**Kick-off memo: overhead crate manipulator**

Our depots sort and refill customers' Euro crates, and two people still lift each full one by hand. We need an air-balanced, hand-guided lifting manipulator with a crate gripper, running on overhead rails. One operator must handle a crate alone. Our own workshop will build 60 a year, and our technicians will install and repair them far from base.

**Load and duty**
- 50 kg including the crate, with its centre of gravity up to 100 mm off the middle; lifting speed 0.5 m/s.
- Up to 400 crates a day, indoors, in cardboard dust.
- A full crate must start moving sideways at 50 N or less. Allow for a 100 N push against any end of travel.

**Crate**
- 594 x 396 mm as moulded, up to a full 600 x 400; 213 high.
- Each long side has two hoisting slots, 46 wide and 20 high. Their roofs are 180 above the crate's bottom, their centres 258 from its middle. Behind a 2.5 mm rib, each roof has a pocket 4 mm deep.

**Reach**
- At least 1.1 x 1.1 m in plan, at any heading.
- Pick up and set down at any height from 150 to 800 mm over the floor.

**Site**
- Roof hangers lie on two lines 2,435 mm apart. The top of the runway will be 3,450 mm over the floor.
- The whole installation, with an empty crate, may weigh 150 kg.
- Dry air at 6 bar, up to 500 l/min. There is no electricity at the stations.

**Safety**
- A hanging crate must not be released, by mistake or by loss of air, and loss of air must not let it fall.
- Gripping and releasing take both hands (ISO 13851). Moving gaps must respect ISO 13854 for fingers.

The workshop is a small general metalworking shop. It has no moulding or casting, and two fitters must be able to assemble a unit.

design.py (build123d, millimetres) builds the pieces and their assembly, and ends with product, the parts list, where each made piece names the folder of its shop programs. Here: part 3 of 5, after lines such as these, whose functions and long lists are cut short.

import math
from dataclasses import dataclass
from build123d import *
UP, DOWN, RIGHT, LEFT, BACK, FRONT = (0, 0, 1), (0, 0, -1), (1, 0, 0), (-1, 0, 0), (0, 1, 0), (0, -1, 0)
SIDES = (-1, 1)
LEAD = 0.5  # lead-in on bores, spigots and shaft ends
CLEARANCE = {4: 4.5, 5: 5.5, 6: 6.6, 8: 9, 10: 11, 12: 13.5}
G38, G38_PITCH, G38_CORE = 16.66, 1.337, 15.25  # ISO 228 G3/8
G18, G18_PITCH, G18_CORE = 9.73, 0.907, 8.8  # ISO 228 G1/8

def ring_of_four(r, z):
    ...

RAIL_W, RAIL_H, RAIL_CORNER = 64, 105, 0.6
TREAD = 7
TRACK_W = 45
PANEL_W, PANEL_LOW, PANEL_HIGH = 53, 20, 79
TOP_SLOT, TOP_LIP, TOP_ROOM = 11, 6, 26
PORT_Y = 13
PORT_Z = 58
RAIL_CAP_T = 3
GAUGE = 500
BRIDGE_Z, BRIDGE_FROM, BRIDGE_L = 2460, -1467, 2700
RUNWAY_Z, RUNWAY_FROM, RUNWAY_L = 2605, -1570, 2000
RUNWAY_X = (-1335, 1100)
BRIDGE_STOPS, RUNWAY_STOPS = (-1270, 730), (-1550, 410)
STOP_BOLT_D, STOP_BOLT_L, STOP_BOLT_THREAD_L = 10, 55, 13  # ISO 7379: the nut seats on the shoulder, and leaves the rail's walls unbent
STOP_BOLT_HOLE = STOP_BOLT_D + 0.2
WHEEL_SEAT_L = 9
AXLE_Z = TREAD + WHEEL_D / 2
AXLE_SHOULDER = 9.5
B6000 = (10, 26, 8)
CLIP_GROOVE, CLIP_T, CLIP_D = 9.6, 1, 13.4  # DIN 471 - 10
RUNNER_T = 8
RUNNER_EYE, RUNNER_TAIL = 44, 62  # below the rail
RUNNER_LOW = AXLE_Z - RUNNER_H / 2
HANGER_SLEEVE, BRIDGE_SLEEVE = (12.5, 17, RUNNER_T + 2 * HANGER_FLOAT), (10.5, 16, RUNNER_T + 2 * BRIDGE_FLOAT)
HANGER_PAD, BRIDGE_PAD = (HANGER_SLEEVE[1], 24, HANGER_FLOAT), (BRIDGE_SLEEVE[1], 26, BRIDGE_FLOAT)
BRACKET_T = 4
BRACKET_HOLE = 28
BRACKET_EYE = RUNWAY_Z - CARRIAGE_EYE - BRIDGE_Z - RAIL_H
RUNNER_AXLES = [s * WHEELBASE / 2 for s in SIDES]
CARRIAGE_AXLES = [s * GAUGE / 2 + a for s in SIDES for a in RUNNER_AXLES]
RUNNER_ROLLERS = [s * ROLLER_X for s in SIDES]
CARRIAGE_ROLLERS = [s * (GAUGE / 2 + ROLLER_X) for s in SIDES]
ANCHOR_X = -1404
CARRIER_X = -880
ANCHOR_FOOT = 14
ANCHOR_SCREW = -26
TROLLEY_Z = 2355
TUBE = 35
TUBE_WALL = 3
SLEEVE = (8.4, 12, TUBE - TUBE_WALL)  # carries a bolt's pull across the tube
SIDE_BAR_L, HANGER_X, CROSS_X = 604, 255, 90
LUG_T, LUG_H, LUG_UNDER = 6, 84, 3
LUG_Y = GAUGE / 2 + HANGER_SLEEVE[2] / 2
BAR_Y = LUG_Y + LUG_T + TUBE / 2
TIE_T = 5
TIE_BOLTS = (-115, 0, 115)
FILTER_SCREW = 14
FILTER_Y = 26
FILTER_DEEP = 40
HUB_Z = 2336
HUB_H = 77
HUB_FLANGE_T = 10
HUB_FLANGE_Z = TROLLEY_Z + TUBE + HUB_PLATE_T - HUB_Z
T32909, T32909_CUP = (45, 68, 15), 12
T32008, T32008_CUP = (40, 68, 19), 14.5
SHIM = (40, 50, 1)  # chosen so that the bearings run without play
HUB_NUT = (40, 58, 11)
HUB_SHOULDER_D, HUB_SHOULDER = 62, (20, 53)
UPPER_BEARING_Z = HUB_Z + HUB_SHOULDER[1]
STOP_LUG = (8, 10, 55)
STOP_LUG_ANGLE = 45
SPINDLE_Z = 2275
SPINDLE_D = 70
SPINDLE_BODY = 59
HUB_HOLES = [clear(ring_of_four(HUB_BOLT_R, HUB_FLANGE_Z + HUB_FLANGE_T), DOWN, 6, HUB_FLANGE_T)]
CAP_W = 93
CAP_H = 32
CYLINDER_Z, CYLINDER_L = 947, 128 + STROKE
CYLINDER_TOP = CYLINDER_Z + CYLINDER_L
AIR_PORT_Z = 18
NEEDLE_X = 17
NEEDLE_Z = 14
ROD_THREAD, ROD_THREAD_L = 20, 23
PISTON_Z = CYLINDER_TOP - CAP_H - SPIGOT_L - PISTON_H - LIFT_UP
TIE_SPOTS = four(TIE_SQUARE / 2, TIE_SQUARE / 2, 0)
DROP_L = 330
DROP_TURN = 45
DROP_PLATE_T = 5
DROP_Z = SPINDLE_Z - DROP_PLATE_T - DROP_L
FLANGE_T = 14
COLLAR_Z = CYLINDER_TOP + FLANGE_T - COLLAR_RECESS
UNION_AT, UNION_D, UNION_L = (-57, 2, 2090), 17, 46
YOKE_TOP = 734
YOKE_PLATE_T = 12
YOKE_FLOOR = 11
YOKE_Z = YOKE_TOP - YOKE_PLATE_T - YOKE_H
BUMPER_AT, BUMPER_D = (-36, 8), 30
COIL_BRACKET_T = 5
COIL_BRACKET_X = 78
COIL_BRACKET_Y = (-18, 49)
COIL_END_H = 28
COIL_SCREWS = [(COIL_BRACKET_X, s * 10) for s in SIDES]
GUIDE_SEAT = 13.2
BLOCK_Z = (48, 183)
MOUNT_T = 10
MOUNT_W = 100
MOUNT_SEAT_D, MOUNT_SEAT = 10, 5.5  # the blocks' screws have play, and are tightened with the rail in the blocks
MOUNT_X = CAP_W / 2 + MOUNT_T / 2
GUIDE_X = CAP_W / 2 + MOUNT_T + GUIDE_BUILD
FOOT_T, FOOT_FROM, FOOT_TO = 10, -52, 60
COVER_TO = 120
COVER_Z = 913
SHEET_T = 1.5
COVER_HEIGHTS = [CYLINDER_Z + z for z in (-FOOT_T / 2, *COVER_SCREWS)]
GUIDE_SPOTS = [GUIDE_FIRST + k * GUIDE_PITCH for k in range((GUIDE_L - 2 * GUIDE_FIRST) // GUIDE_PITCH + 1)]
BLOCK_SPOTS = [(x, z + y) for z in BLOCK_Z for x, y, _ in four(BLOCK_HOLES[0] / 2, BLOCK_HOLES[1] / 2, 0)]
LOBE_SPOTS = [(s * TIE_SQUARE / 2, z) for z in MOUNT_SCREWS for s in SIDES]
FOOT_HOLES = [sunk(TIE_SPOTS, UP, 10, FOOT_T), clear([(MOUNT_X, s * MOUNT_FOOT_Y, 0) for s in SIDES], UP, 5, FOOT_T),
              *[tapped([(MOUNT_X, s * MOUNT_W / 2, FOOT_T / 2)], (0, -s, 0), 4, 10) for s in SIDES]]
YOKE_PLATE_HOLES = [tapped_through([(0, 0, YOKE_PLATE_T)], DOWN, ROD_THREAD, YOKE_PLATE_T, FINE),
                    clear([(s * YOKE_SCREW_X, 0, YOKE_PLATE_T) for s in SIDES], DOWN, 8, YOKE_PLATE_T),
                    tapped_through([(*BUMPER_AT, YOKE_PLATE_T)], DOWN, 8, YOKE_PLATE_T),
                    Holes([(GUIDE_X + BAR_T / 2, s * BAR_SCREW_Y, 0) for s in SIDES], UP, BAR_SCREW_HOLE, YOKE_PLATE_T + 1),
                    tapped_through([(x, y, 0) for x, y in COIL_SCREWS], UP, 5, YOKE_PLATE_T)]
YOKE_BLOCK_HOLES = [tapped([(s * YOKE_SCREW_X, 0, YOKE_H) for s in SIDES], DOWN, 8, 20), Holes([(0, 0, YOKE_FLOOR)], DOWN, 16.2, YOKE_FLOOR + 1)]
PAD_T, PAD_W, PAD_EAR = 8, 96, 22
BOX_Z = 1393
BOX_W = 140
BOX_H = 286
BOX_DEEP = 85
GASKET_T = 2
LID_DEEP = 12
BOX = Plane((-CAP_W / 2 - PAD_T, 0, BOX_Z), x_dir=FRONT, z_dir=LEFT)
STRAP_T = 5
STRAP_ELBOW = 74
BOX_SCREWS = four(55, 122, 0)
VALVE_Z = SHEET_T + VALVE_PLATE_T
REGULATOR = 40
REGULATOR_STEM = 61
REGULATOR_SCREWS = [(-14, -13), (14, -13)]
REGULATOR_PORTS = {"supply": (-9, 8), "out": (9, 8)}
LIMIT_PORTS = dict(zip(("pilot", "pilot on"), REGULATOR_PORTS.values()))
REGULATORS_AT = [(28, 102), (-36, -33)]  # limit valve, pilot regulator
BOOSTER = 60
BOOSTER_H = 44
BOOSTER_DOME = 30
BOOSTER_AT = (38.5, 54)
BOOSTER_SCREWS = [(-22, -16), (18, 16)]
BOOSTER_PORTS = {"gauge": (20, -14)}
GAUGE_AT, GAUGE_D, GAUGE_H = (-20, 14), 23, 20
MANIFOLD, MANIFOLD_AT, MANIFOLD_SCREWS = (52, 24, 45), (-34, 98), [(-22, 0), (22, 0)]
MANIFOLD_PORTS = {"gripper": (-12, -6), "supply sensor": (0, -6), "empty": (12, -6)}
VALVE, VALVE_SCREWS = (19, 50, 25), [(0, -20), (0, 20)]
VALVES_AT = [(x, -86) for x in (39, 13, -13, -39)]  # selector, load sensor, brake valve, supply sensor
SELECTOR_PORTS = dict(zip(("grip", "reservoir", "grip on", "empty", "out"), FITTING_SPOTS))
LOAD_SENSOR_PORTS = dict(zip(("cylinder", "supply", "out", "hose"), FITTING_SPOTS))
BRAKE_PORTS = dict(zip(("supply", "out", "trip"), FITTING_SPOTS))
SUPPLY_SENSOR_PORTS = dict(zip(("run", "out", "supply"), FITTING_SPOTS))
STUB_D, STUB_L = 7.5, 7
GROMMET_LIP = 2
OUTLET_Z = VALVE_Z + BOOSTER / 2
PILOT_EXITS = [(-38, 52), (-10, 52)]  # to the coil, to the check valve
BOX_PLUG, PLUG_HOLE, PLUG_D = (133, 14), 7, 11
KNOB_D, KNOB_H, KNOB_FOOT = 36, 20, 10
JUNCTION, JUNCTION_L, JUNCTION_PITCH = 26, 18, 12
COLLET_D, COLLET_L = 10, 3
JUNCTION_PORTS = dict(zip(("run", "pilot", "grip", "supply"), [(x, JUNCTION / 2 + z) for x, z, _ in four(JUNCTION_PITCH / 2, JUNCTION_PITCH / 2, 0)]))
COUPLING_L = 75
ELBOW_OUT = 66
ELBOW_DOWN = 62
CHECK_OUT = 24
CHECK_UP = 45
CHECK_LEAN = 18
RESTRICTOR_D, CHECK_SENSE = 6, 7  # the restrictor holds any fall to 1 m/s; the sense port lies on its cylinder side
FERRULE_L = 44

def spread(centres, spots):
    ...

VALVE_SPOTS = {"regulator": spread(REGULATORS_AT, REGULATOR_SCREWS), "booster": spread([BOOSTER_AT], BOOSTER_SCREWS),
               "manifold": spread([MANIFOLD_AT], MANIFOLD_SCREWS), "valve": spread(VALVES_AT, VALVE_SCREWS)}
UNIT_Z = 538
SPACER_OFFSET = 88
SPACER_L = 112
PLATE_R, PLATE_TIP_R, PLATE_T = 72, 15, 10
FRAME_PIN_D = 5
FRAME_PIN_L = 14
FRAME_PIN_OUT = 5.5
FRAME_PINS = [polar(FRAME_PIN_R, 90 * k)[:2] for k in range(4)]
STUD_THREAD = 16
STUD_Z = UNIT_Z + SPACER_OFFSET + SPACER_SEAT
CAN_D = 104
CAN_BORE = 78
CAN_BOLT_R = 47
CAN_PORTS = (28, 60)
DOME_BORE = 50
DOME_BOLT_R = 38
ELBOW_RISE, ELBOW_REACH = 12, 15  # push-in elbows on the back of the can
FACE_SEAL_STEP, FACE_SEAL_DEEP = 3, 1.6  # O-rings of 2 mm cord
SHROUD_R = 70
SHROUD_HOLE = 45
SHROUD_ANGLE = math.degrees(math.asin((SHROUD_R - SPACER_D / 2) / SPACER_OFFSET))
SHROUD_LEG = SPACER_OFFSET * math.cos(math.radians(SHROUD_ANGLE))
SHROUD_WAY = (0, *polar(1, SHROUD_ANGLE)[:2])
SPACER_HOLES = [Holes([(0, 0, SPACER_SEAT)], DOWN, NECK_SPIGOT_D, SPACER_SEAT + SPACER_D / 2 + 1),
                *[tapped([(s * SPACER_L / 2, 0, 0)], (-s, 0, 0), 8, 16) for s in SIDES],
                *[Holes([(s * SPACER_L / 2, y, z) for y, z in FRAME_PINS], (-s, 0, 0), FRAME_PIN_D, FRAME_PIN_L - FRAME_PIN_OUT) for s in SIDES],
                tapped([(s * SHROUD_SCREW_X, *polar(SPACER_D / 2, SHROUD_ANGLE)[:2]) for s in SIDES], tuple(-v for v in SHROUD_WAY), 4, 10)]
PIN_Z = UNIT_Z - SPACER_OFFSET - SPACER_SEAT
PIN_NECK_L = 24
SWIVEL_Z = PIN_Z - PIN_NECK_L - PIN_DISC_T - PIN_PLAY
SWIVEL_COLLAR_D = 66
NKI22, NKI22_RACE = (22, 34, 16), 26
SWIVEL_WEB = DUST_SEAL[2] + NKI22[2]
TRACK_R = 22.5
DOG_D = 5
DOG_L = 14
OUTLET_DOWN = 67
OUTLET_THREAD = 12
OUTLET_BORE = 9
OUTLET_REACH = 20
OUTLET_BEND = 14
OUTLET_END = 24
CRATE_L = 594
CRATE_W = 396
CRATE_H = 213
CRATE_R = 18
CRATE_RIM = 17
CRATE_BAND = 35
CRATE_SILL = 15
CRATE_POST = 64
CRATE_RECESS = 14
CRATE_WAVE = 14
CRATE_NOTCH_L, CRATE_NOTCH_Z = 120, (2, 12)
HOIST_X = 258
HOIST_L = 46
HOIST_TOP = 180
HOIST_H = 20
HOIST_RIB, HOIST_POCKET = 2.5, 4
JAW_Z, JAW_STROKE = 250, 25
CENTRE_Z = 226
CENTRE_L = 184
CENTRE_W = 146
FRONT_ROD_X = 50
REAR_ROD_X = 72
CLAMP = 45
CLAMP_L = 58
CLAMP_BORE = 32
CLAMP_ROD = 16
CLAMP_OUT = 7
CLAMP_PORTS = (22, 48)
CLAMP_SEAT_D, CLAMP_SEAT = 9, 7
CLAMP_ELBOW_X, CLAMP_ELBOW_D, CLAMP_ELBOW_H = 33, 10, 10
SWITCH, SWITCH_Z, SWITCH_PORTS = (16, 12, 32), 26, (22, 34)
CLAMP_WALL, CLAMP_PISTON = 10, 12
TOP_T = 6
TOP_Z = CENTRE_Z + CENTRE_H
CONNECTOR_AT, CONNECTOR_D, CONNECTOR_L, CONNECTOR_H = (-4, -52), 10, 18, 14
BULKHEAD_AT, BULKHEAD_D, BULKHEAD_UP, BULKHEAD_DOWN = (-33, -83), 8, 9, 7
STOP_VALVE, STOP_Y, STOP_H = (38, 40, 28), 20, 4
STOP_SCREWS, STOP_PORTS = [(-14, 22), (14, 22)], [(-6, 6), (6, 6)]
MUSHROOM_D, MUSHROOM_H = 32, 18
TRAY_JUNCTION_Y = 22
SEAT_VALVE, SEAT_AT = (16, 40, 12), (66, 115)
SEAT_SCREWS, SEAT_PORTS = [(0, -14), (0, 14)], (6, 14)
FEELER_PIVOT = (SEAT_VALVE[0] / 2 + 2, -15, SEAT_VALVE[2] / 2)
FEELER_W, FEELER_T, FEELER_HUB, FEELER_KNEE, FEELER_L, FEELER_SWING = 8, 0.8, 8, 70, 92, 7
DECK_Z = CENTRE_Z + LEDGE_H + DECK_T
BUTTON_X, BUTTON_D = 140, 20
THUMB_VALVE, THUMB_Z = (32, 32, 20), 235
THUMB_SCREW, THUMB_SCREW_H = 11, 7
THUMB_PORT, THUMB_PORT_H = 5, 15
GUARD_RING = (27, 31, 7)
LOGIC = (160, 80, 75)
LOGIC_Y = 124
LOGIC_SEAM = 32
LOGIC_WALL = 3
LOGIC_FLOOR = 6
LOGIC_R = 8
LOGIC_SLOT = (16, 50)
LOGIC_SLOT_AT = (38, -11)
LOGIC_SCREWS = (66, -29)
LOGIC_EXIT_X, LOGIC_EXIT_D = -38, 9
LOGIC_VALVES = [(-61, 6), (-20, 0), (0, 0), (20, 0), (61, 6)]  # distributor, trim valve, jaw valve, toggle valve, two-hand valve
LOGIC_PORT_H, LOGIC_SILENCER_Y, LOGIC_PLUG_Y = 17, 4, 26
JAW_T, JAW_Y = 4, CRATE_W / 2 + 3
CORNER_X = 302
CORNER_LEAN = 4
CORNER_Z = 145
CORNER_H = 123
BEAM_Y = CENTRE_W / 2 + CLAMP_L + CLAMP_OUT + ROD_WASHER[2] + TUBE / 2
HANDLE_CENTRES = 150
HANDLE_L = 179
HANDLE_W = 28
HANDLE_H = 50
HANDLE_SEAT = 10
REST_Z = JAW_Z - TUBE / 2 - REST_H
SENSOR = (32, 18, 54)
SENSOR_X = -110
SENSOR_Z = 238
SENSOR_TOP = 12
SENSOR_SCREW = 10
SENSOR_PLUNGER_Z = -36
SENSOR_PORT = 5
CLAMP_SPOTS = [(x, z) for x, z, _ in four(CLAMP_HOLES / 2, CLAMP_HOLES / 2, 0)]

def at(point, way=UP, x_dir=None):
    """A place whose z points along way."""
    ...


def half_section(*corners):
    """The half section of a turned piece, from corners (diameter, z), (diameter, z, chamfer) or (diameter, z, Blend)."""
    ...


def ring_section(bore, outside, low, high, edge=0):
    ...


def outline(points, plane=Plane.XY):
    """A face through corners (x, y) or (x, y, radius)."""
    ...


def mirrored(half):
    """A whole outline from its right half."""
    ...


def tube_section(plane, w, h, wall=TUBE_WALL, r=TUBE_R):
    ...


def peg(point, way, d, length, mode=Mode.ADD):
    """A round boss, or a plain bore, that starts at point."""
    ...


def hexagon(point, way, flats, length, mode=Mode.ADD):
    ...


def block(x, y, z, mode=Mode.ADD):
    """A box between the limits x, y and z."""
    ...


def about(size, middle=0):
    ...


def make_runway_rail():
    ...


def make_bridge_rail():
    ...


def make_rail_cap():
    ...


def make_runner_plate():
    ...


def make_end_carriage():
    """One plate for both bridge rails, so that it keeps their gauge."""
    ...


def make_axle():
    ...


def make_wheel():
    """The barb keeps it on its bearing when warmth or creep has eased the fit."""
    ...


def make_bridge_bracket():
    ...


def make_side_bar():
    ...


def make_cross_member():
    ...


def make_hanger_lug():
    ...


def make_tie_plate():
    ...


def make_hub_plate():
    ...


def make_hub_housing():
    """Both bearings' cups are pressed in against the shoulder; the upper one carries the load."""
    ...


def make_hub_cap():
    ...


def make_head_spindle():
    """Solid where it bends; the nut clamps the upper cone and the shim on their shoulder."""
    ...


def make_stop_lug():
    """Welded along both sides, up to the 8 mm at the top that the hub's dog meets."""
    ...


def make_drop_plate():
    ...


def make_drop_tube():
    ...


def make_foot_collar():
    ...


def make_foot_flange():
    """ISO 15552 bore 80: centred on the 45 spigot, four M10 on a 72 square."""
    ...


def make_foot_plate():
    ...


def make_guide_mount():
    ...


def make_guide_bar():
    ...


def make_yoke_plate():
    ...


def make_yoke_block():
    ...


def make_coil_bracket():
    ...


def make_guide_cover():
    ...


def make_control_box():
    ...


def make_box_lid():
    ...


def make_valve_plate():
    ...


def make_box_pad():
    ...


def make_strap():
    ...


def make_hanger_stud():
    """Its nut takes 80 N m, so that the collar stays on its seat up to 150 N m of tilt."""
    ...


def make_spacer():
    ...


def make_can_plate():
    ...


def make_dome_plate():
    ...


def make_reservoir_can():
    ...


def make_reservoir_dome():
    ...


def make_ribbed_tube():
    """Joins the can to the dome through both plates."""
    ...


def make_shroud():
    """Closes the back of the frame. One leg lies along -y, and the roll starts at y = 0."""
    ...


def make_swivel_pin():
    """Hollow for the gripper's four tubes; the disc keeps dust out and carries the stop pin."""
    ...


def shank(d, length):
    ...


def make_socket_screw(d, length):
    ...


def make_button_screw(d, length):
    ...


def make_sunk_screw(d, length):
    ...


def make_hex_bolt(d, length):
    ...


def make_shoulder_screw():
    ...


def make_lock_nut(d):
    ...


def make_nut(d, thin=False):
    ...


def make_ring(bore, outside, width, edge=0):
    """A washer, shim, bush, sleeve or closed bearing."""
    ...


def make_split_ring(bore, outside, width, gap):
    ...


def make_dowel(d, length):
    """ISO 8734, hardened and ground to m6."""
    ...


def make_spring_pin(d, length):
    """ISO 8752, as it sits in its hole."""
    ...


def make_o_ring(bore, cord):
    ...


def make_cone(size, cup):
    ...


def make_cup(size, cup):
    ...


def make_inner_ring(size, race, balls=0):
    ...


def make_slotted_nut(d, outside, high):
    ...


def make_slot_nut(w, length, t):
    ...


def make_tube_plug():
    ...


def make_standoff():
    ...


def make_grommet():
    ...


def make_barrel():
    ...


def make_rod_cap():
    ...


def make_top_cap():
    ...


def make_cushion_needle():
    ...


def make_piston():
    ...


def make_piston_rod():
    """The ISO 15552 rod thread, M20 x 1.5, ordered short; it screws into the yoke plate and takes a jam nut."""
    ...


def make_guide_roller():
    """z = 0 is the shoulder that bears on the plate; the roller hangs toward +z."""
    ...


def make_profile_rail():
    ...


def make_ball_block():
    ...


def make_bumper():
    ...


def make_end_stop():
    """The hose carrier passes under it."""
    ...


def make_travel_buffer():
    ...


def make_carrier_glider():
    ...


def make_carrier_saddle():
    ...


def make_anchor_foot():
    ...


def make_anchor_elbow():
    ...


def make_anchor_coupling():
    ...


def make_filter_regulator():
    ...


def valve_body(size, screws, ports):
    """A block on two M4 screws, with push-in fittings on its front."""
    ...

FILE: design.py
def make_air_valve(ports):
    return valve_body(VALVE, VALVE_SCREWS, ports)


def make_manifold():
    return valve_body(MANIFOLD, MANIFOLD_SCREWS, MANIFOLD_PORTS)


def make_regulator(ports):
    with BuildPart() as part:
        add(valve_body((REGULATOR,) * 3, REGULATOR_SCREWS, ports))
        peg((0, REGULATOR / 2, REGULATOR / 2), BACK, 30, 18)
        peg((0, REGULATOR / 2, REGULATOR / 2), BACK, 8, REGULATOR_STEM - REGULATOR / 2)
    return part.part


def make_booster():
    with BuildPart() as part:
        add(valve_body((BOOSTER, BOOSTER_H, BOOSTER), BOOSTER_SCREWS, BOOSTER_PORTS))
        peg((0, -BOOSTER_H / 2, BOOSTER / 2), FRONT, BOOSTER - 4, BOOSTER_DOME)
        fillet(part.edges().sort_by(Axis.Y)[0], 10)
        peg((0, -BOOSTER_H / 2 - BOOSTER_DOME, BOOSTER / 2), FRONT, STUB_D, STUB_L)
        peg((-BOOSTER / 2, 0, BOOSTER / 2), LEFT, 16, STUB_L)
        peg((BOOSTER / 2, 0, BOOSTER / 2), LEFT, G38, 14, Mode.SUBTRACT)
        peg((0, 0, BOOSTER), DOWN, G38, 12, Mode.SUBTRACT)
        peg((*GAUGE_AT, BOOSTER), DOWN, G18, 9, Mode.SUBTRACT)
    return part.part


def make_gauge():
    with BuildPart() as part:
        revolve(half_section((0, GAUGE_H), (GAUGE_D, GAUGE_H, 1), (GAUGE_D, 6), (G18, 6), *shank(G18, 7)), Axis.Z)
        hexagon((0, 0, 0), UP, 12, 6)
    return part.part


def make_star_knob():
    with BuildPart() as part:
        revolve(half_section((0, 0), (13, 0), (15, 6), (KNOB_D, 11), (KNOB_D, 16), (KNOB_D / 2, KNOB_H), (0, KNOB_H)), Axis.Z)
        with PolarLocations(KNOB_D / 2 + 2, 6):
            Cylinder(5.5, 2 * KNOB_H, mode=Mode.SUBTRACT)
        peg((0, 0, 0), UP, 8, KNOB_FOOT + 1, Mode.SUBTRACT)
    return part.part


def make_lid_gasket():
    with BuildPart() as part:
        with BuildSketch():
            RectangleRounded(BOX_W, BOX_H, 1)
            Rectangle(BOX_W - 4 * SHEET_T, BOX_H - 4 * SHEET_T, mode=Mode.SUBTRACT)
        extrude(amount=GASKET_T / 2 + 0.2, both=True)
        with BuildSketch():
            Rectangle(BOX_W - 2 * SHEET_T, BOX_H - 2 * SHEET_T)
            Rectangle(BOX_W - 4 * SHEET_T, BOX_H - 4 * SHEET_T, mode=Mode.SUBTRACT)
        extrude(amount=5, both=True)
    return part.part


def make_brass_coupling():
    with BuildPart() as part:
        revolve(half_section((0, COUPLING_L), (22, COUPLING_L), (28, COUPLING_L - 12), (28, 12), (24, 10), (24, 0), (G38, 0), *shank(G38, 13)), Axis.Z)
        hexagon((0, 0, 14), UP, 29, 38)
        peg((0, 0, COUPLING_L), DOWN, G38, 11, Mode.SUBTRACT)
        peg((0, 0, -13), UP, 10, COUPLING_L + 13, Mode.SUBTRACT)
    return part.part


def bent_pipe(d, bore, rise, bend, reach):
    """Rises along z, and turns toward +x."""
    with BuildPart() as part:
        with BuildLine(Plane.XZ) as path:
            FilletPolyline((0, 0), (0, rise + bend), (reach, rise + bend), radius=bend)
        with BuildSketch():
            Circle(d / 2)
            Circle(bore / 2, mode=Mode.SUBTRACT)
        sweep(path=path.line)
    return part.part


def make_hose_elbow():
    with BuildPart() as part:
        revolve(half_section((0, 14), (15, 14), (20, 5), (20, 0), (G38, 0), *shank(G38, 10)), Axis.Z)
        hexagon((0, 0, 20), UP, 19, 20)
        peg((0, 0, -10), UP, 8, 50, Mode.SUBTRACT)
        add(bent_pipe(12, 8, ELBOW_OUT - 20, 20, ELBOW_DOWN))
        with Locations(at((ELBOW_DOWN, 0, ELBOW_OUT), LEFT)):
            add(make_ring(10, 18, FERRULE_L - 10, 1))
    return part.part


def make_check_valve():
    with BuildPart() as part:
        revolve(half_section((0, CHECK_OUT + 12), (24, CHECK_OUT + 12, 2), (24, 0), (G38, 0), *shank(G38, 11)), Axis.Z)
        peg((0, 0, CHECK_OUT), BACK, 17, CHECK_UP)
        for z in (CHECK_OUT, CHECK_SENSE):
            peg((0, 0, z), LEFT, STUB_D, 12 + STUB_L)
        peg((0, CHECK_UP, CHECK_OUT), FRONT, 12, 10, Mode.SUBTRACT)
        peg((0, CHECK_UP, CHECK_OUT), FRONT, 8, CHECK_UP, Mode.SUBTRACT)
        revolve(half_section((0, -11), (9, -11), (9, 12), (RESTRICTOR_D, 12), (RESTRICTOR_D, 17), (9, 17), (9, CHECK_OUT + 5), (0, CHECK_OUT + 5)), Axis.Z, mode=Mode.SUBTRACT)
    return part.part


def make_hose_end():
    with BuildPart() as part:
        revolve(half_section((8, FERRULE_L), (18, FERRULE_L, 1), (18, 12, 1), (13, 12), (13, 0), (12, 0), (12, -9, LEAD), (8, -9)), Axis.Z)
        with BuildSketch():
            RegularPolygon(8.5, 6, major_radius=False)
            Circle(4, mode=Mode.SUBTRACT)
        extrude(amount=8)
    return part.part


def make_silencer(thread, stud, length):
    with BuildPart() as part:
        revolve(half_section((0, length), (0.7 * thread, length, 1), (thread, 0), *shank(thread, stud)), Axis.Z)
        hexagon((0, 0, 0), UP, round(thread + 4), 4)
    return part.part


def make_junction():
    with BuildPart() as part:
        block(about(JUNCTION), about(JUNCTION_L), (0, JUNCTION))
        fillet(part.edges().filter_by(Axis.Y), 3)
        peg((0, 0, 0), DOWN, 5, 5)
        for x, z in JUNCTION_PORTS.values():
            peg((x, -JUNCTION_L / 2 - COLLET_L, z), BACK, COLLET_D, JUNCTION_L + 2 * COLLET_L)
            peg((x, -JUNCTION_L / 2 - COLLET_L, z), BACK, 6, JUNCTION_L + 2 * COLLET_L, Mode.SUBTRACT)
    return part.part


def make_connector():
    with BuildPart() as part:
        revolve(half_section((0, CONNECTOR_H), (CONNECTOR_D, CONNECTOR_H, 1), (CONNECTOR_D, 0), (5, 0), *shank(5, 5)), Axis.Z)
        peg((0, 0, CONNECTOR_D / 2 + 0.5), LEFT, CONNECTOR_D - 1, CONNECTOR_L)
    return part.part


def make_bulkhead():
    with BuildPart() as part:
        revolve(half_section((3, BULKHEAD_UP), (BULKHEAD_D, BULKHEAD_UP, 1), (BULKHEAD_D, -BULKHEAD_DOWN, LEAD), (3, -BULKHEAD_DOWN)), Axis.Z)
        hexagon((0, 0, 0), UP, 10, 3)
        peg((0, 0, 0), UP, 3, 3, Mode.SUBTRACT)
    return part.part


def make_bulkhead_nut():
    with BuildPart() as part:
        hexagon((0, 0, 0), UP, 10, 3)
        peg((0, 0, 0), UP, BULKHEAD_D, 3, Mode.SUBTRACT)
    return part.part


def make_hose_union():
    with BuildPart() as part:
        revolve(ring_section(10, UNION_D - 3, 0, UNION_L), Axis.Z)
        for low in (3, UNION_L - 19):
            revolve(ring_section(10, UNION_D, low, low + 16, 1), Axis.Z)
    return part.part


def make_push_in_elbow():
    with BuildPart() as part:
        revolve(half_section((0, 19), (11, 19, 2), (11, 0), (G18, 0), *shank(G18, 8)), Axis.Z)
        hexagon((0, 0, 0), UP, 13, 5)
        peg((0, 0, ELBOW_RISE), RIGHT, 10, ELBOW_REACH)
        peg((0, 0, -8), UP, 5, ELBOW_RISE + 10.5, Mode.SUBTRACT)
        peg((0, 0, ELBOW_RISE), RIGHT, 5, ELBOW_REACH, Mode.SUBTRACT)
    return part.part


def make_outlet_elbow():
    with BuildPart() as part:
        peg((0, 0, 0), DOWN, OUTLET_THREAD, 11)
        hexagon((0, 0, 0), UP, 17, 6)
        peg((0, 0, -11), UP, OUTLET_BORE, 17, Mode.SUBTRACT)
        add(bent_pipe(16, OUTLET_BORE, OUTLET_REACH, OUTLET_BEND, OUTLET_END))
    return part.part


def make_clamp_body():
    with BuildPart() as part:
        with BuildSketch():
            RectangleRounded(CLAMP, CLAMP, 4)
            with Locations(*CLAMP_SPOTS):
                Circle(CLEARANCE[5] / 2, mode=Mode.SUBTRACT)
        extrude(amount=CLAMP_L)
        for spot in CLAMP_SPOTS:
            peg((*spot, CLAMP_L), DOWN, CLAMP_SEAT_D, CLAMP_SEAT, Mode.SUBTRACT)
        for z in CLAMP_PORTS:
            peg((CLAMP / 2, 0, z), RIGHT, CLAMP_ELBOW_D, CLAMP_ELBOW_X + CLAMP_ELBOW_D / 2 - CLAMP / 2)
            peg((CLAMP_ELBOW_X, 0, z), BACK, STUB_D, CLAMP_ELBOW_H)
        block((-CLAMP / 2 - SWITCH[0], -CLAMP / 2), about(SWITCH[1]), about(SWITCH[2], SWITCH_Z))
        for z in SWITCH_PORTS:
            peg((-CLAMP_ELBOW_X, 0, z), BACK, STUB_D, CLAMP_ELBOW_H)
        peg((0, 0, CLAMP_WALL), UP, CLAMP_BORE, CLAMP_PISTON + JAW_STROKE, Mode.SUBTRACT)
        peg((0, 0, CLAMP_WALL), UP, CLAMP_ROD + 0.1, CLAMP_L, Mode.SUBTRACT)
    return part.part


def make_clamp_piston():
    end, top = CLAMP_L + CLAMP_OUT, CLAMP_WALL + CLAMP_PISTON
    with BuildPart() as part:
        revolve(half_section((0, CLAMP_WALL), (CLAMP_BORE - 0.1, CLAMP_WALL), (CLAMP_BORE - 0.1, top), (CLAMP_ROD, top), (CLAMP_ROD, end, LEAD),
                             (8, end), (8, end - 13), (0, end - 13)), Axis.Z)
    return part.part


def make_thumb_valve():
    wide, deep, high = THUMB_VALVE
    with BuildPart() as part:
        block(about(wide), (0, deep), (0, high))
        peg((0, deep / 2, high), UP, BUTTON_D, GUARD_RING[2] - 1)
        fillet(part.edges().sort_by(Axis.Z)[-1], 1)
        for s in SIDES:
            peg((s * THUMB_PORT, deep, THUMB_PORT_H), BACK, STUB_D, STUB_L)
            peg((s * THUMB_SCREW, 0, THUMB_SCREW_H), BACK, CLEARANCE[4], deep, Mode.SUBTRACT)
    return part.part


def make_guard_ring():
    """Takes a gloved thumb, and stands over the button so that a palm or a knock can't work it."""
    return make_ring(*GUARD_RING, LEAD)


def make_stop_valve():
    """Its back lies on x = 0, and its fittings pass through the wall."""
    deep, wide, high = STOP_VALVE
    with BuildPart() as part:
        block((-deep, 0), about(wide), (0, high))
        for y, z in STOP_PORTS:
            peg((0, y, z), RIGHT, STUB_D, STUB_L + 3)
        for y, z in STOP_SCREWS:
            peg((0, y, z), LEFT, CLEARANCE[4], deep, Mode.SUBTRACT)
    return part.part


def make_stop_button():
    with BuildPart() as part:
        revolve(half_section((0, 0), (MUSHROOM_D / 2, 0), (MUSHROOM_D / 2, MUSHROOM_H / 2), (MUSHROOM_D, MUSHROOM_H / 2), (MUSHROOM_D, MUSHROOM_H, 4), (0, MUSHROOM_H)), Axis.Z)
    return part.part

def make_seat_valve():
    with BuildPart() as part:
        add(valve_body(SEAT_VALVE, SEAT_SCREWS, {}))
        for y in SEAT_PORTS:
            peg((-SEAT_VALVE[0] / 2, y, SEAT_VALVE[2] / 2), LEFT, STUB_D, STUB_L)
        peg(FEELER_PIVOT, LEFT, FEELER_HUB, 3)
    return part.part


def make_seat_feeler():
    """The valve's sprung lever, beside the tray. Lifted all the way, its toe lies flat on the crate's rim."""
    toe = REST_Z + 0.2 - CENTRE_Z - FEELER_PIVOT[2]
    under = [(0, 0), (FEELER_KNEE, toe), (FEELER_L, toe)]
    with BuildPart() as part:
        extrude(outline([*under, *[(y, z + FEELER_T) for y, z in reversed(under)]], Plane.YZ), FEELER_W, dir=RIGHT)
        peg((0, 0, 0), RIGHT, FEELER_HUB, FEELER_W)
    return part.part


def make_crate_sensor():
    wide, deep, high = SENSOR
    with BuildPart() as part:
        block(about(wide), (0, deep), (SENSOR_TOP - high, SENSOR_TOP))
        peg((0, 0, SENSOR_PLUNGER_Z), FRONT, 10, JAW_Y - CRATE_W / 2)
        for s in SIDES:
            peg((s * SENSOR_PORT, deep / 2, SENSOR_TOP), UP, STUB_D, STUB_L)
            peg((s * SENSOR_SCREW, 0, 0), BACK, CLEARANCE[4], deep, Mode.SUBTRACT)
    return part.part


def make_logic_box():
    (length, width, _), wall = LOGIC, LOGIC_WALL
    with BuildPart() as part:
        with BuildSketch():
            RectangleRounded(length, width, LOGIC_R)
            with Locations(*[(s * LOGIC_SLOT_AT[0], LOGIC_SLOT_AT[1]) for s in SIDES]):
                SlotOverall(LOGIC_SLOT[1], LOGIC_SLOT[0], rotation=90, mode=Mode.SUBTRACT)
            with Locations(*[(s * LOGIC_SCREWS[0], LOGIC_SCREWS[1]) for s in SIDES]):
                Circle(CLEARANCE[4] / 2, mode=Mode.SUBTRACT)
            with Locations(*spread(LOGIC_VALVES, VALVE_SCREWS)):
                Circle(2.5, mode=Mode.SUBTRACT)
        extrude(amount=LOGIC_FLOOR)
        extrude(tube_section(Plane.XY, length, width, wall, LOGIC_R), LOGIC_SEAM)
        chamfer(part.faces().sort_by(Axis.Z)[-1].outer_wire().edges(), 0.8)
        peg((length / 2, LOGIC_SILENCER_Y, LOGIC_PORT_H), LEFT, G18, wall, Mode.SUBTRACT)
        peg((length / 2, LOGIC_PLUG_Y, LOGIC_PORT_H), LEFT, PLUG_HOLE, wall, Mode.SUBTRACT)
        peg((0, -width / 2, LOGIC_PORT_H), BACK, PLUG_HOLE, wall, Mode.SUBTRACT)
        peg((LOGIC_EXIT_X, width / 2, LOGIC_PORT_H), FRONT, LOGIC_EXIT_D, wall, Mode.SUBTRACT)
    return part.part


def make_logic_lid():
    (length, width, high), wall = LOGIC, LOGIC_WALL
    with BuildPart() as part:
        with BuildSketch():
            RectangleRounded(length, width, LOGIC_R)
        extrude(amount=high - LOGIC_SEAM)
        fillet(part.edges().group_by(Axis.Z)[-1], 3)
        extrude(tube_section(Plane.XY, length - 2 * wall, width - 2 * wall, 1, LOGIC_R - wall), -2)
        with BuildSketch():
            RectangleRounded(length - 2 * wall - 2, width - 2 * wall - 2, LOGIC_R - wall - 1)
        extrude(amount=high - LOGIC_SEAM - wall, mode=Mode.SUBTRACT)
    return part.part


def make_blanking_plug():
    with BuildPart() as part:
        revolve(half_section((0, 2), (PLUG_D, 2, 1), (PLUG_D, 0), (PLUG_HOLE + 0.06, 0), (PLUG_HOLE + 0.06, -4, LEAD), (0, -4)), Axis.Z)
    return part.part


def make_blind_grommet():
    back = -SHEET_T - GROMMET_LIP
    with BuildPart() as part:
        revolve(half_section((0, GROMMET_LIP), (PLUG_D, GROMMET_LIP, 1), (PLUG_D, 0), (PLUG_HOLE, 0), (PLUG_HOLE, -SHEET_T), (PLUG_HOLE + 2, -SHEET_T),
                             (PLUG_HOLE + 2, back, 1), (0, back)), Axis.Z)
    return part.part


def make_bow_handle():
    half, top = HANDLE_L / 2, HANDLE_H
    side = [(half - 34, top - 18, 11), (half - 30, 0), (half, 0), (half, 15, 12), (half - 30, top, 14)]
    with BuildPart() as part:
        extrude(outline(mirrored(side), Plane.XZ), HANDLE_W / 2, both=True)
        fillet(part.edges().filter_by(lambda e: abs(abs(e.center().Y) - HANDLE_W / 2) < 0.01 and e.center().Z > 0.1), 5)
        for s in SIDES:
            peg((s * HANDLE_CENTRES / 2, 0, 0), UP, 8.5, top, Mode.SUBTRACT)
            peg((s * HANDLE_CENTRES / 2, 0, HANDLE_SEAT), UP, 13.6, top, Mode.SUBTRACT)
    return part.part


def crate_panel(plane, half, wave):
    """The recessed field of one wall, between a sill that rises and a rim band that dips in the middle."""
    low, high = CRATE_SILL, CRATE_H - CRATE_BAND
    with BuildSketch(plane) as panel:
        with BuildLine():
            for z, rise in ((low, CRATE_WAVE), (high, -wave)):
                Spline((-half, z), (-0.55 * half, z + 0.3 * rise), (0, z + rise), (0.55 * half, z + 0.3 * rise), (half, z), tangents=[(1, 0), (1, 0)])
            for s in SIDES:
                Line((s * half, low), (s * half, high))
        make_face()
    return panel.sketch


def make_crate():
    length, width, recess = CRATE_L / 2, CRATE_W / 2, CRATE_RECESS
    with BuildPart() as part:
        with BuildSketch():
            RectangleRounded(CRATE_L, CRATE_W, CRATE_R)
        extrude(amount=CRATE_H)
        with BuildSketch(Plane.XY.offset(5)):
            RectangleRounded(CRATE_L - 2 * CRATE_RIM, CRATE_W - 2 * CRATE_RIM, 6)
        extrude(amount=CRATE_H, mode=Mode.SUBTRACT)
        for s in SIDES:
            extrude(crate_panel(Plane.XZ.offset(s * width), length - CRATE_POST, 4), recess, both=True, mode=Mode.SUBTRACT)
            extrude(crate_panel(Plane.YZ.offset(s * length), width - CRATE_POST, CRATE_WAVE), recess, both=True, mode=Mode.SUBTRACT)
            block((s * (length - recess / 2), s * length), about(CRATE_NOTCH_L), CRATE_NOTCH_Z, Mode.SUBTRACT)
            for y in (-60, -20, 20, 60):
                block((s * (length - 5), s * length), about(36, y), (CRATE_H - CRATE_BAND - 2, CRATE_H - 6), Mode.SUBTRACT)
            for k in SIDES:
                block(about(5, k * 105), (s * (width - recess), s * (width - 7)), (40, 76))
                block(about(HOIST_L, k * HOIST_X), (s * (width - recess), s * width), (HOIST_TOP - HOIST_H, HOIST_TOP), Mode.SUBTRACT)
                block(about(HOIST_L, k * HOIST_X), (s * (width - recess), s * (width - HOIST_RIB)), (HOIST_TOP, HOIST_TOP + HOIST_POCKET), Mode.SUBTRACT)
                peg((s * length, k * (width - 34), CRATE_H - CRATE_BAND), (-s, 0, 0), 8, 10, Mode.SUBTRACT)
    return part.part


# ================================================================ assembly

def upright(point, way):
    """A place whose z points along way and whose y points up."""
    return at(point, way, Vector(UP).cross(Vector(way)))


def on(part, places):
    return [place * part for place in places]


def stacked(spots, z, way=UP):
    return [at((x, y, z), way) for x, y, *_ in spots]


if __name__ == "__main__":
    in_box = BOX.location
    rail_ys, hanger_xs = [s * GAUGE / 2 for s in SIDES], [s * HANGER_X for s in SIDES]
    bridge_top, bar_z, bar_top, eye_z = BRIDGE_Z + RAIL_H, TROLLEY_Z + TUBE / 2, TROLLEY_Z + TUBE, BRIDGE_Z - RUNNER_EYE
    rail_ends = [*[upright((x, y, RUNWAY_Z), way) for x in RUNWAY_X for y, way in ((RUNWAY_FROM, FRONT), (RUNWAY_FROM + RUNWAY_L, BACK))],
                 *[upright((x, y, BRIDGE_Z), way) for y in rail_ys for x, way in ((BRIDGE_FROM, LEFT), (BRIDGE_FROM + BRIDGE_L, RIGHT))]]
    buffers = [*[at((x, y, RUNWAY_Z + AXLE_Z), RIGHT) for x in RUNWAY_X for y in RUNWAY_STOPS],
               *[at((x, y, BRIDGE_Z + AXLE_Z), FRONT) for y in rail_ys for x in BRIDGE_STOPS]]
    end_stops = [*[at((x, y, RUNWAY_Z), UP, way) for x in RUNWAY_X for y, way in zip(RUNWAY_STOPS, (BACK, FRONT))],
                 *[at((x, y, BRIDGE_Z), UP, way) for y in rail_ys for x, way in zip(BRIDGE_STOPS, (RIGHT, LEFT))]]
    axles = [*[at((x, y, RUNWAY_Z + AXLE_Z), RIGHT) for x in RUNWAY_X for y in CARRIAGE_AXLES],
             *[at((x + a, y, BRIDGE_Z + AXLE_Z), BACK) for y in rail_ys for x in hanger_xs for a in RUNNER_AXLES]]
    journals = [axle * Rot(turn, 0, 0) for axle in axles for turn in (180, 0)]
    carriages = [upright((x - RUNNER_T / 2, 0, RUNWAY_Z), RIGHT) for x in RUNWAY_X]
    runners = [upright((x, y + RUNNER_T / 2, BRIDGE_Z), FRONT) for y in rail_ys for x in hanger_xs]
    rollers = [p * at((x, RUNNER_LOW, RUNNER_T / 2), FRONT) for plates, xs in ((carriages, CARRIAGE_ROLLERS), (runners, RUNNER_ROLLERS)) for p in plates for x in xs]
    bridge_half, hanger_half = BRIDGE_SLEEVE[2] / 2, HANGER_SLEEVE[2] / 2
    crossings = [Pos(x, y, bridge_top) for x in RUNWAY_X for y in rail_ys]
    brackets = [c * Rot(0, 0, turn) * Pos(-bridge_half, 0, 0) for c in crossings for turn in (0, 180)]
    bridge_eyes = [c * at((0, 0, BRACKET_EYE), RIGHT) for c in crossings]
    hangers = [at((x, s * GAUGE / 2, eye_z), (0, s, 0)) for s in SIDES for x in hanger_xs]
    anchor, carrier = Pos(ANCHOR_X, GAUGE / 2, BRIDGE_Z), Pos(CARRIER_X, GAUGE / 2, BRIDGE_Z)
    air_filter = upright((-HANGER_X, LUG_Y, TROLLEY_Z - LUG_UNDER + FILTER_Y), FRONT)
    tie_bolts = [(x, s * BAR_Y) for s in SIDES for x in TIE_BOLTS]
    caps = [Pos(0, 0, CYLINDER_Z), Pos(0, 0, CYLINDER_TOP) * Rot(180, 0, 0)]
    needles = [at((NEEDLE_X, -CAP_W / 2, z), FRONT) for z in (CYLINDER_Z + NEEDLE_Z, CYLINDER_TOP - NEEDLE_Z)]
    check_valve = upright((-CAP_W / 2, 0, CYLINDER_Z + AIR_PORT_Z), LEFT) * Rot(0, 0, -CHECK_LEAN)
    mount, guide = upright((CAP_W / 2, 0, CYLINDER_Z), RIGHT), upright((GUIDE_X, 0, YOKE_TOP), LEFT)
    straps = [upright((CAP_W / 2, 0, BOX_Z + s * BOX_SCREWS[-1][1]), RIGHT) for s in SIDES]
    regulators = [in_box * Pos(x, y, VALVE_Z) for x, y in REGULATORS_AT]
    knobs = [r * at((0, REGULATOR_STEM - KNOB_FOOT, REGULATOR / 2), BACK) for r in regulators]
    outlet = in_box * at((BOX_W / 2, BOOSTER_AT[1], OUTLET_Z), RIGHT, FRONT)
    yoke_under = YOKE_TOP - YOKE_PLATE_T
    top_junction = straps[0] * Pos(STRAP_ELBOW, 0, STRAP_T)
    yoke_junction = upright((COIL_BRACKET_X, COIL_BRACKET_Y[1], yoke_under - COIL_BRACKET_T + COIL_END_H), BACK)
    tray_junction = at((0, TRAY_JUNCTION_Y, CENTRE_Z), UP, BACK)
    hub_bearings = [at((0, 0, HUB_Z + HUB_SHOULDER[0]), DOWN), Pos(0, 0, UPPER_BEARING_Z)]
    can, dome = upright((-SPACER_L / 2, 0, UNIT_Z), LEFT), upright((SPACER_L / 2, 0, UNIT_Z), RIGHT)
    spacers = [Pos(0, 0, UNIT_Z) * Rot(0, turn, 0) * Pos(0, 0, SPACER_OFFSET) for turn in (0, 180)]
    shroud = Pos(0, 0, UNIT_Z) * Rot(-SHROUD_ANGLE, 0, 0) * at((0, SHROUD_R + SHEET_T, 0), FRONT, RIGHT)
    can_ports = [at((-SPACER_L / 2 - PLATE_T - x, CAN_D / 2, UNIT_Z), BACK, leg) for x, leg in zip(CAN_PORTS, (UP, DOWN))]
    swivel_outlet = at((-SWIVEL_COLLAR_D / 2, 0, SWIVEL_Z - OUTLET_DOWN), LEFT, FRONT)
    base_z = TOP_Z + TOP_T
    clamps = [upright((0, s * CENTRE_W / 2, JAW_Z), (0, s, 0)) for s in SIDES]
    logic, sensor = Pos(0, LOGIC_Y, DECK_Z), Pos(SENSOR_X, JAW_Y, SENSOR_Z)
    logic_valves = [logic * Pos(x, y, LOGIC_FLOOR) for x, y in LOGIC_VALVES]
    front_face, beam_top = -BEAM_Y - TUBE / 2, JAW_Z + TUBE / 2
    jaw_bolts = [at((s * x, y, JAW_Z), way) for x, y, way in ((FRONT_ROD_X, front_face, FRONT), (REAR_ROD_X, JAW_Y, BACK)) for s in SIDES]
    corners = [Pos(s * CORNER_X, -JAW_Y - JAW_T, REST_Z) * Rot(0, -s * CORNER_LEAN, 0) * at((s * JAW_T, 0, CORNER_Z + CORNER_H - REST_Z), BACK, RIGHT) for s in SIDES]
    thumbs = [Pos(s * BUTTON_X, front_face + TUBE, THUMB_Z) for s in SIDES]
    seats = [Rot(0, 0, turn) * Pos(*SEAT_AT, CENTRE_Z) for turn in (180, 0)]
    stop_valve = Pos(-CENTRE_L / 2, STOP_Y, CENTRE_Z + STOP_H)

    assembly = Compound(children=[
        *on(make_runway_rail(), [Pos(x, RUNWAY_FROM, RUNWAY_Z) * Rot(0, 0, 90) for x in RUNWAY_X]),  # Runway rail
        *on(make_bridge_rail(), [Pos(BRIDGE_FROM, y, BRIDGE_Z) for y in rail_ys]),  # Bridge rail
        *on(make_rail_cap(), rail_ends),  # Rail cap
        *on(make_button_screw(6, 16), [end * Pos(s * PORT_Y, PORT_Z, RAIL_CAP_T) for end in rail_ends for s in SIDES]),  # Rail cap screw
        *on(make_travel_buffer(), end_stops),  # Travel buffer
        *on(make_end_stop(), end_stops),  # End stop
        *on(make_ring(STOP_BOLT_HOLE, 16, STOP_BOLT_L - PANEL_W), [b * Pos(0, 0, PANEL_W / 2) for b in buffers]),  # Buffer washer
        *on(make_shoulder_screw(), [b * Pos(0, 0, STOP_BOLT_L - PANEL_W / 2) for b in buffers]),  # Buffer bolt
        *on(make_lock_nut(8), [b * at((0, 0, -PANEL_W / 2), DOWN) for b in buffers]),  # Buffer nut
        *on(make_end_carriage(), carriages),  # End carriage
        *on(make_runner_plate(), runners),  # Runner plate
        *on(make_guide_roller(), rollers),  # Guide roller
        *on(make_axle(), axles),  # Axle
        *on(make_ring(*B6000, 0.3), [j * Pos(0, 0, AXLE_SHOULDER) for j in journals]),  # Wheel bearing
        *on(make_wheel(), [j * Pos(0, 0, AXLE_SHOULDER + B6000[2] - WHEEL_SEAT_L) for j in journals]),  # Wheel
        *on(make_split_ring(CLIP_GROOVE, CLIP_D, CLIP_T, 2), [j * Pos(0, 0, AXLE_SHOULDER + B6000[2] + 0.05) for j in journals]),  # Wheel circlip
        *on(make_bridge_bracket(), brackets),  # Bridge bracket
        *on(make_slot_nut(TOP_ROOM - 1, 24, 8), [b * Pos(-BRACKET_HOLE, 0, -TOP_LIP) for b in brackets]),  # Slot nut
        *on(make_button_screw(8, 20), [b * Pos(-BRACKET_HOLE, 0, BRACKET_T) for b in brackets]),  # Bracket screw
        *on(make_ring(*BRIDGE_SLEEVE), [eye * Pos(0, 0, -bridge_half) for eye in bridge_eyes]),  # Bridge sleeve
        *on(make_ring(*BRIDGE_PAD), [eye * Pos(0, 0, z) for eye in bridge_eyes for z in (-bridge_half, RUNNER_T / 2)]),  # Bridge pad
        *on(make_hex_bolt(10, 45), [eye * at((0, 0, -bridge_half - BRACKET_T), DOWN) for eye in bridge_eyes]),  # Bridge bolt
        *on(make_lock_nut(10), [eye * Pos(0, 0, bridge_half + BRACKET_T) for eye in bridge_eyes]),  # Bridge nut
        anchor * make_anchor_foot(),  # Anchor foot-1
        anchor * make_anchor_elbow(),  # Anchor elbow-1
        anchor * make_anchor_coupling(),  # Anchor coupling-1
        anchor * Pos(ANCHOR_SCREW, 0, TREAD + 8) * make_slot_nut(TRACK_W - 1, 30, 8),  # Track nut-1
        anchor * at((ANCHOR_SCREW, 0, -ANCHOR_FOOT), DOWN) * make_socket_screw(8, 30),  # Anchor screw-1
        carrier * make_carrier_glider(),  # Carrier glider-1
        carrier * make_carrier_saddle(),  # Carrier saddle-1

        *on(make_side_bar(), [Pos(0, s * BAR_Y, bar_z) for s in SIDES]),  # Side bar
        *on(make_hanger_lug(), [upright((x, s * (LUG_Y + LUG_T), TROLLEY_Z - LUG_UNDER), (0, -s, 0)) for s in SIDES for x in hanger_xs]),  # Hanger lug
        *on(make_tube_plug(), [upright((k * SIDE_BAR_L / 2, s * BAR_Y, bar_z), (k, 0, 0)) for s in SIDES for k in SIDES]),  # Tube plug
        *on(make_ring(*HANGER_SLEEVE), [h * Pos(0, 0, -hanger_half) for h in hangers]),  # Hanger sleeve
        *on(make_ring(*HANGER_PAD), [h * Pos(0, 0, z) for h in hangers for z in (RUNNER_T / 2, -hanger_half)]),  # Hanger pad
        *on(make_ring(13, 24, 2.5), [h * Pos(0, 0, z) for h in hangers for z in (hanger_half + LUG_T, -hanger_half - 2.5)]),  # Hanger washer
        *on(make_hex_bolt(12, 40), [h * Pos(0, 0, hanger_half + LUG_T + 2.5) for h in hangers]),  # Hanger bolt
        *on(make_lock_nut(12), [h * at((0, 0, -hanger_half - 2.5), DOWN) for h in hangers]),  # Hanger nut
        *on(make_cross_member(), [Pos(s * CROSS_X, 0, bar_z) * Rot(0, 0, 90) for s in SIDES]),  # Cross member
        *on(make_ring(*SLEEVE), stacked(tie_bolts, TROLLEY_Z + TUBE_WALL)),  # Tie sleeve
        *on(make_tie_plate(), [Rot(0, 0, turn) * Pos(0, BAR_Y, bar_top) for turn in (180, 0)]),  # Tie plate
        *on(make_button_screw(8, 55), stacked(tie_bolts, TROLLEY_Z, DOWN)),  # Tie bolt
        *on(make_lock_nut(8), stacked(tie_bolts, bar_top + TIE_T)),  # Tie nut
        air_filter * make_filter_regulator(),  # Filter regulator-1
        *on(make_socket_screw(5, 45), [air_filter * Pos(s * FILTER_SCREW, 0, FILTER_DEEP) for s in SIDES]),  # Filter screw
        Pos(0, 0, bar_top) * make_hub_plate(),  # Hub plate-1
        Pos(0, 0, HUB_Z) * make_hub_housing(),  # Hub housing-1
        *on(make_socket_screw(6, 20), stacked(HUB_HOLES[0].spots, HUB_Z + HUB_FLANGE_Z + HUB_FLANGE_T)),  # Hub screw
        hub_bearings[0] * make_cup(T32909, T32909_CUP),  # Lower bearing cup-1
        hub_bearings[0] * make_cone(T32909, T32909_CUP),  # Lower bearing cone-1
        hub_bearings[1] * make_cup(T32008, T32008_CUP),  # Upper bearing cup-1
        hub_bearings[1] * make_cone(T32008, T32008_CUP),  # Upper bearing cone-1
        Pos(0, 0, UPPER_BEARING_Z - SHIM[2]) * make_ring(SHIM[0] + 0.1, *SHIM[1:]),  # Spindle shim-1
        Pos(0, 0, UPPER_BEARING_Z + T32008[2]) * make_slotted_nut(*HUB_NUT),  # Spindle nut-1
        Pos(0, 0, HUB_Z + HUB_H) * make_hub_cap(),  # Hub cap-1

        Pos(0, 0, SPINDLE_Z) * make_head_spindle(),  # Head spindle-1
        Rot(0, 0, STOP_LUG_ANGLE) * Pos((SPINDLE_D + STOP_LUG[0]) / 2, 0, SPINDLE_Z + SPINDLE_BODY) * make_stop_lug(),  # Stop lug-1
        *on(make_drop_plate(), [Pos(0, 0, z) * Rot(0, 0, DROP_TURN) for z in (DROP_Z - DROP_PLATE_T, DROP_Z + DROP_L)]),  # Drop plate
        Pos(0, 0, DROP_Z) * Rot(0, 0, DROP_TURN) * make_drop_tube(),  # Drop tube-1
        Pos(0, 0, COLLAR_Z) * make_foot_collar(),  # Foot collar-1
        Pos(0, 0, CYLINDER_TOP) * make_foot_flange(),  # Foot flange-1
        *on(make_socket_screw(10, 30), stacked(TIE_SPOTS, CYLINDER_TOP + FLANGE_T)),  # Flange screw
        Pos(0, 0, CYLINDER_Z + CAP_H) * make_barrel(),  # Barrel-1
        caps[0] * make_rod_cap(),  # Rod cap-1
        caps[1] * make_top_cap(),  # Top cap-1
        *on(make_cushion_needle(), needles),  # Cushion needle
        caps[1] * at((-CAP_W / 2, 0, AIR_PORT_Z), LEFT) * make_silencer(G38, 9, 20),  # Breather silencer-1
        check_valve * make_check_valve(),  # Check valve-1
        check_valve * at((0, CHECK_UP, CHECK_OUT), BACK) * make_hose_end(),  # Hose end-1
        Pos(0, 0, CYLINDER_Z - FOOT_T) * make_foot_plate(),  # Foot plate-1
        *on(make_sunk_screw(10, 25), stacked(TIE_SPOTS, CYLINDER_Z - FOOT_T, DOWN)),  # Foot plate screw
        mount * make_guide_mount(),  # Guide mount-1
        *on(make_button_screw(5, 20), stacked(FOOT_HOLES[1].spots, CYLINDER_Z - FOOT_T, DOWN)),  # Mount foot screw
        *on(make_socket_screw(5, 16), [mount * place for place in stacked(LOBE_SPOTS, MOUNT_T)]),  # Mount screw
        *on(make_ball_block(), [upright((GUIDE_X, 0, CYLINDER_Z + z), LEFT) for z in BLOCK_Z]),  # Ball block
        *on(make_socket_screw(5, 10), [mount * place for place in stacked(BLOCK_SPOTS, MOUNT_SEAT, DOWN)]),  # Ball block screw
        upright((COVER_TO, 0, COVER_Z), LEFT) * make_guide_cover(),  # Guide cover-1
        *on(make_button_screw(4, 10), [at((MOUNT_X, s * (MOUNT_W / 2 + SHEET_T), z), (0, s, 0)) for s in SIDES for z in COVER_HEIGHTS]),  # Cover screw

        *on(make_strap(), straps),  # Strap
        *on(make_socket_screw(6, 120), [s * Pos(k * BOX_SCREWS[-1][0], 0, STRAP_T) for s in straps for k in SIDES]),  # Strap screw
        in_box * Pos(0, 0, -PAD_T) * make_box_pad(),  # Box pad-1
        in_box * make_control_box(),  # Control box-1
        in_box * Pos(0, 0, SHEET_T) * make_valve_plate(),  # Valve plate-1
        *on(make_standoff(), [in_box * place for place in stacked(BOX_SCREWS, VALVE_Z)]),  # Standoff
        regulators[0] * make_regulator(LIMIT_PORTS),  # Limit valve-1
        regulators[1] * make_regulator(REGULATOR_PORTS),  # Pilot regulator-1
        *on(make_nut(8, thin=True), [k * Rot(180, 0, 0) for k in knobs]),  # Knob nut
        *on(make_star_knob(), knobs),  # Star knob
        in_box * Pos(*BOOSTER_AT, VALVE_Z) * make_booster(),  # Booster-1
        in_box * Pos(*BOOSTER_AT, VALVE_Z + BOOSTER) * make_silencer(G38, 9, 20),  # Booster silencer-1
        in_box * Pos(*BOOSTER_AT, VALVE_Z + BOOSTER) * Pos(*GAUGE_AT) * make_gauge(),  # Pressure gauge-1
        in_box * Pos(*MANIFOLD_AT, VALVE_Z) * make_manifold(),  # Manifold-1
        in_box * Pos(*VALVES_AT[0], VALVE_Z) * make_air_valve(SELECTOR_PORTS),  # Selector valve-1
        in_box * Pos(*VALVES_AT[1], VALVE_Z) * make_air_valve(LOAD_SENSOR_PORTS),  # Load sensing valve-1
        in_box * Pos(*VALVES_AT[2], VALVE_Z) * make_air_valve(BRAKE_PORTS),  # Brake valve-1
        in_box * Pos(*VALVES_AT[3], VALVE_Z) * make_air_valve(SUPPLY_SENSOR_PORTS),  # Supply sensing valve-1
        *on(make_socket_screw(4, 45), [in_box * place for place in stacked(VALVE_SPOTS["regulator"], VALVE_Z + REGULATOR)]),  # Regulator screw
        *on(make_socket_screw(4, 65), [in_box * place for place in stacked(VALVE_SPOTS["booster"], VALVE_Z + BOOSTER)]),  # Booster screw
        *on(make_socket_screw(4, 50), [in_box * place for place in stacked(VALVE_SPOTS["manifold"], VALVE_Z + MANIFOLD[2])]),  # Manifold screw
        *on(make_socket_screw(4, 30), [in_box * place for place in stacked(VALVE_SPOTS["valve"], VALVE_Z + VALVE[2])]),  # Valve screw
        in_box * at((MANIFOLD_AT[0], BOX_H / 2, OUTLET_Z), FRONT) * make_grommet(),  # Grommet-1
        in_box * at((PILOT_EXITS[0][0], -BOX_H / 2, PILOT_EXITS[0][1]), BACK) * make_grommet(),  # Grommet-2
        in_box * at((PILOT_EXITS[1][0], -BOX_H / 2, PILOT_EXITS[1][1]), BACK) * make_grommet(),  # Grommet-4
        in_box * Pos(0, 0, BOX_DEEP + GASKET_T / 2) * make_lid_gasket(),  # Lid gasket-1
        in_box * Pos(0, 0, BOX_DEEP + GASKET_T + LID_DEEP) * Rot(180, 0, 0) * make_box_lid(),  # Box lid-1
        *on(make_button_screw(6, 12), [in_box * place for place in stacked(BOX_SCREWS, BOX_DEEP + GASKET_T + LID_DEEP)]),  # Lid screw
        Pos(UNION_AT) * make_hose_union(),  # Hose union-1
        outlet * make_brass_coupling(),  # Brass coupling-1
        outlet * Pos(0, 0, COUPLING_L) * make_hose_elbow(),  # Hose elbow-1
        top_junction * make_junction(),  # Tube junction-1

        Pos(0, 0, YOKE_TOP) * make_piston_rod(),  # Piston rod-1
        Pos(0, 0, PISTON_Z) * make_piston(),  # Piston-1
        Pos(0, 0, yoke_under) * make_yoke_plate(),  # Yoke plate-1
        at((0, 0, yoke_under), DOWN) * make_nut(ROD_THREAD, thin=True),  # Rod nut-1
        Pos(*BUMPER_AT, YOKE_TOP) * make_bumper(),  # Lift bumper-1
        upright((GUIDE_X, 0, YOKE_TOP), RIGHT) * make_guide_bar(),  # Guide bar-1
        guide * make_profile_rail(),  # Profile rail-1
        *on(make_socket_screw(5, 25), [guide * Pos(0, y, GUIDE_SEAT) for y in GUIDE_SPOTS]),  # Profile rail screw
        *on(make_ring(8.4, 15, 1.6), stacked(YOKE_PLATE_HOLES[3].spots, yoke_under, DOWN)),  # Guide bar washer
        *on(make_button_screw(8, 30), stacked(YOKE_PLATE_HOLES[3].spots, yoke_under - 1.6, DOWN)),  # Guide bar screw
        Pos(0, 0, yoke_under - COIL_BRACKET_T) * make_coil_bracket(),  # Coil bracket-1
        *on(make_button_screw(5, 12), stacked(COIL_SCREWS, yoke_under - COIL_BRACKET_T, DOWN)),  # Coil bracket screw
        yoke_junction * make_junction(),  # Tube junction-2
        Pos(0, 0, YOKE_Z) * make_yoke_block(),  # Yoke block-1
        *on(make_socket_screw(8, 30), stacked(YOKE_BLOCK_HOLES[0].spots, YOKE_TOP)),  # Yoke screw
        Pos(0, 0, STUD_Z) * make_hanger_stud(),  # Hanger stud-1
        Pos(0, 0, YOKE_Z + YOKE_FLOOR) * make_nut(STUD_THREAD),  # Stud nut-1
        *on(make_spacer(), spacers),  # Spacer
        *on(make_spring_pin(FRAME_PIN_D, FRAME_PIN_L), [s * at((x * (SPACER_L / 2 + FRAME_PIN_OUT), y, z), (-x, 0, 0)) for s in spacers for x in SIDES for y, z in FRAME_PINS]),  # Frame pin
        can * make_can_plate(),  # Can plate-1
        dome * make_dome_plate(),  # Dome plate-1
        *on(make_sunk_screw(8, 20), [p * Pos(0, s * SPACER_OFFSET, PLATE_T) for p in (can, dome) for s in SIDES]),  # Plate screw
        at((-SPACER_L / 2 - PLATE_T, 0, UNIT_Z), LEFT, BACK) * Rot(0, 0, -90) * make_reservoir_can(),  # Reservoir can-1
        dome * Pos(0, 0, PLATE_T) * make_reservoir_dome(),  # Reservoir dome-1
        can * Pos(0, 0, PLATE_T + FACE_SEAL_DEEP / 2) * make_o_ring(CAN_BORE + 2, 2),  # Can O-ring-1

        dome * Pos(0, 0, PLATE_T + FACE_SEAL_DEEP / 2) * make_o_ring(DOME_BORE + 2, 2),  # Dome O-ring-1
        *on(make_button_screw(5, 20), [p * place for p, r in ((can, CAN_BOLT_R), (dome, DOME_BOLT_R)) for place in stacked(ring_of_four(r, 0), 0, DOWN)]),  # Reservoir screw
        at((0, 0, UNIT_Z), RIGHT) * make_ribbed_tube(),  # Ribbed tube-1
        *on(make_o_ring(17.5, 1.5), [p * Pos(0, 0, PLATE_T / 2) for p in (can, dome)]),  # Tube O-ring
        can_ports[0] * make_push_in_elbow(),  # Inlet elbow-1
        can_ports[1] * make_push_in_elbow(),  # Push-in elbow-1
        shroud * make_shroud(),  # Shroud-1
        shroud * Pos(0, SHROUD_HOLE - SHROUD_LEG, 0) * make_grommet(),  # Grommet-3
        *on(make_button_screw(4, 10), [s * at(spot, SHROUD_WAY) * Pos(0, 0, SHEET_T) for s in spacers for spot in SPACER_HOLES[-1].spots]),  # Shroud screw
        Pos(0, 0, PIN_Z) * make_swivel_pin(),  # Swivel pin-1
        Pos(TRACK_R, 0, PIN_Z - PIN_NECK_L - DOG_L) * make_dowel(DOG_D, DOG_L),  # Swivel stop pin-1
        Pos(0, 0, SWIVEL_Z - SWIVEL_WEB) * make_inner_ring(NKI22, NKI22_RACE),  # Needle bearing inner ring-1
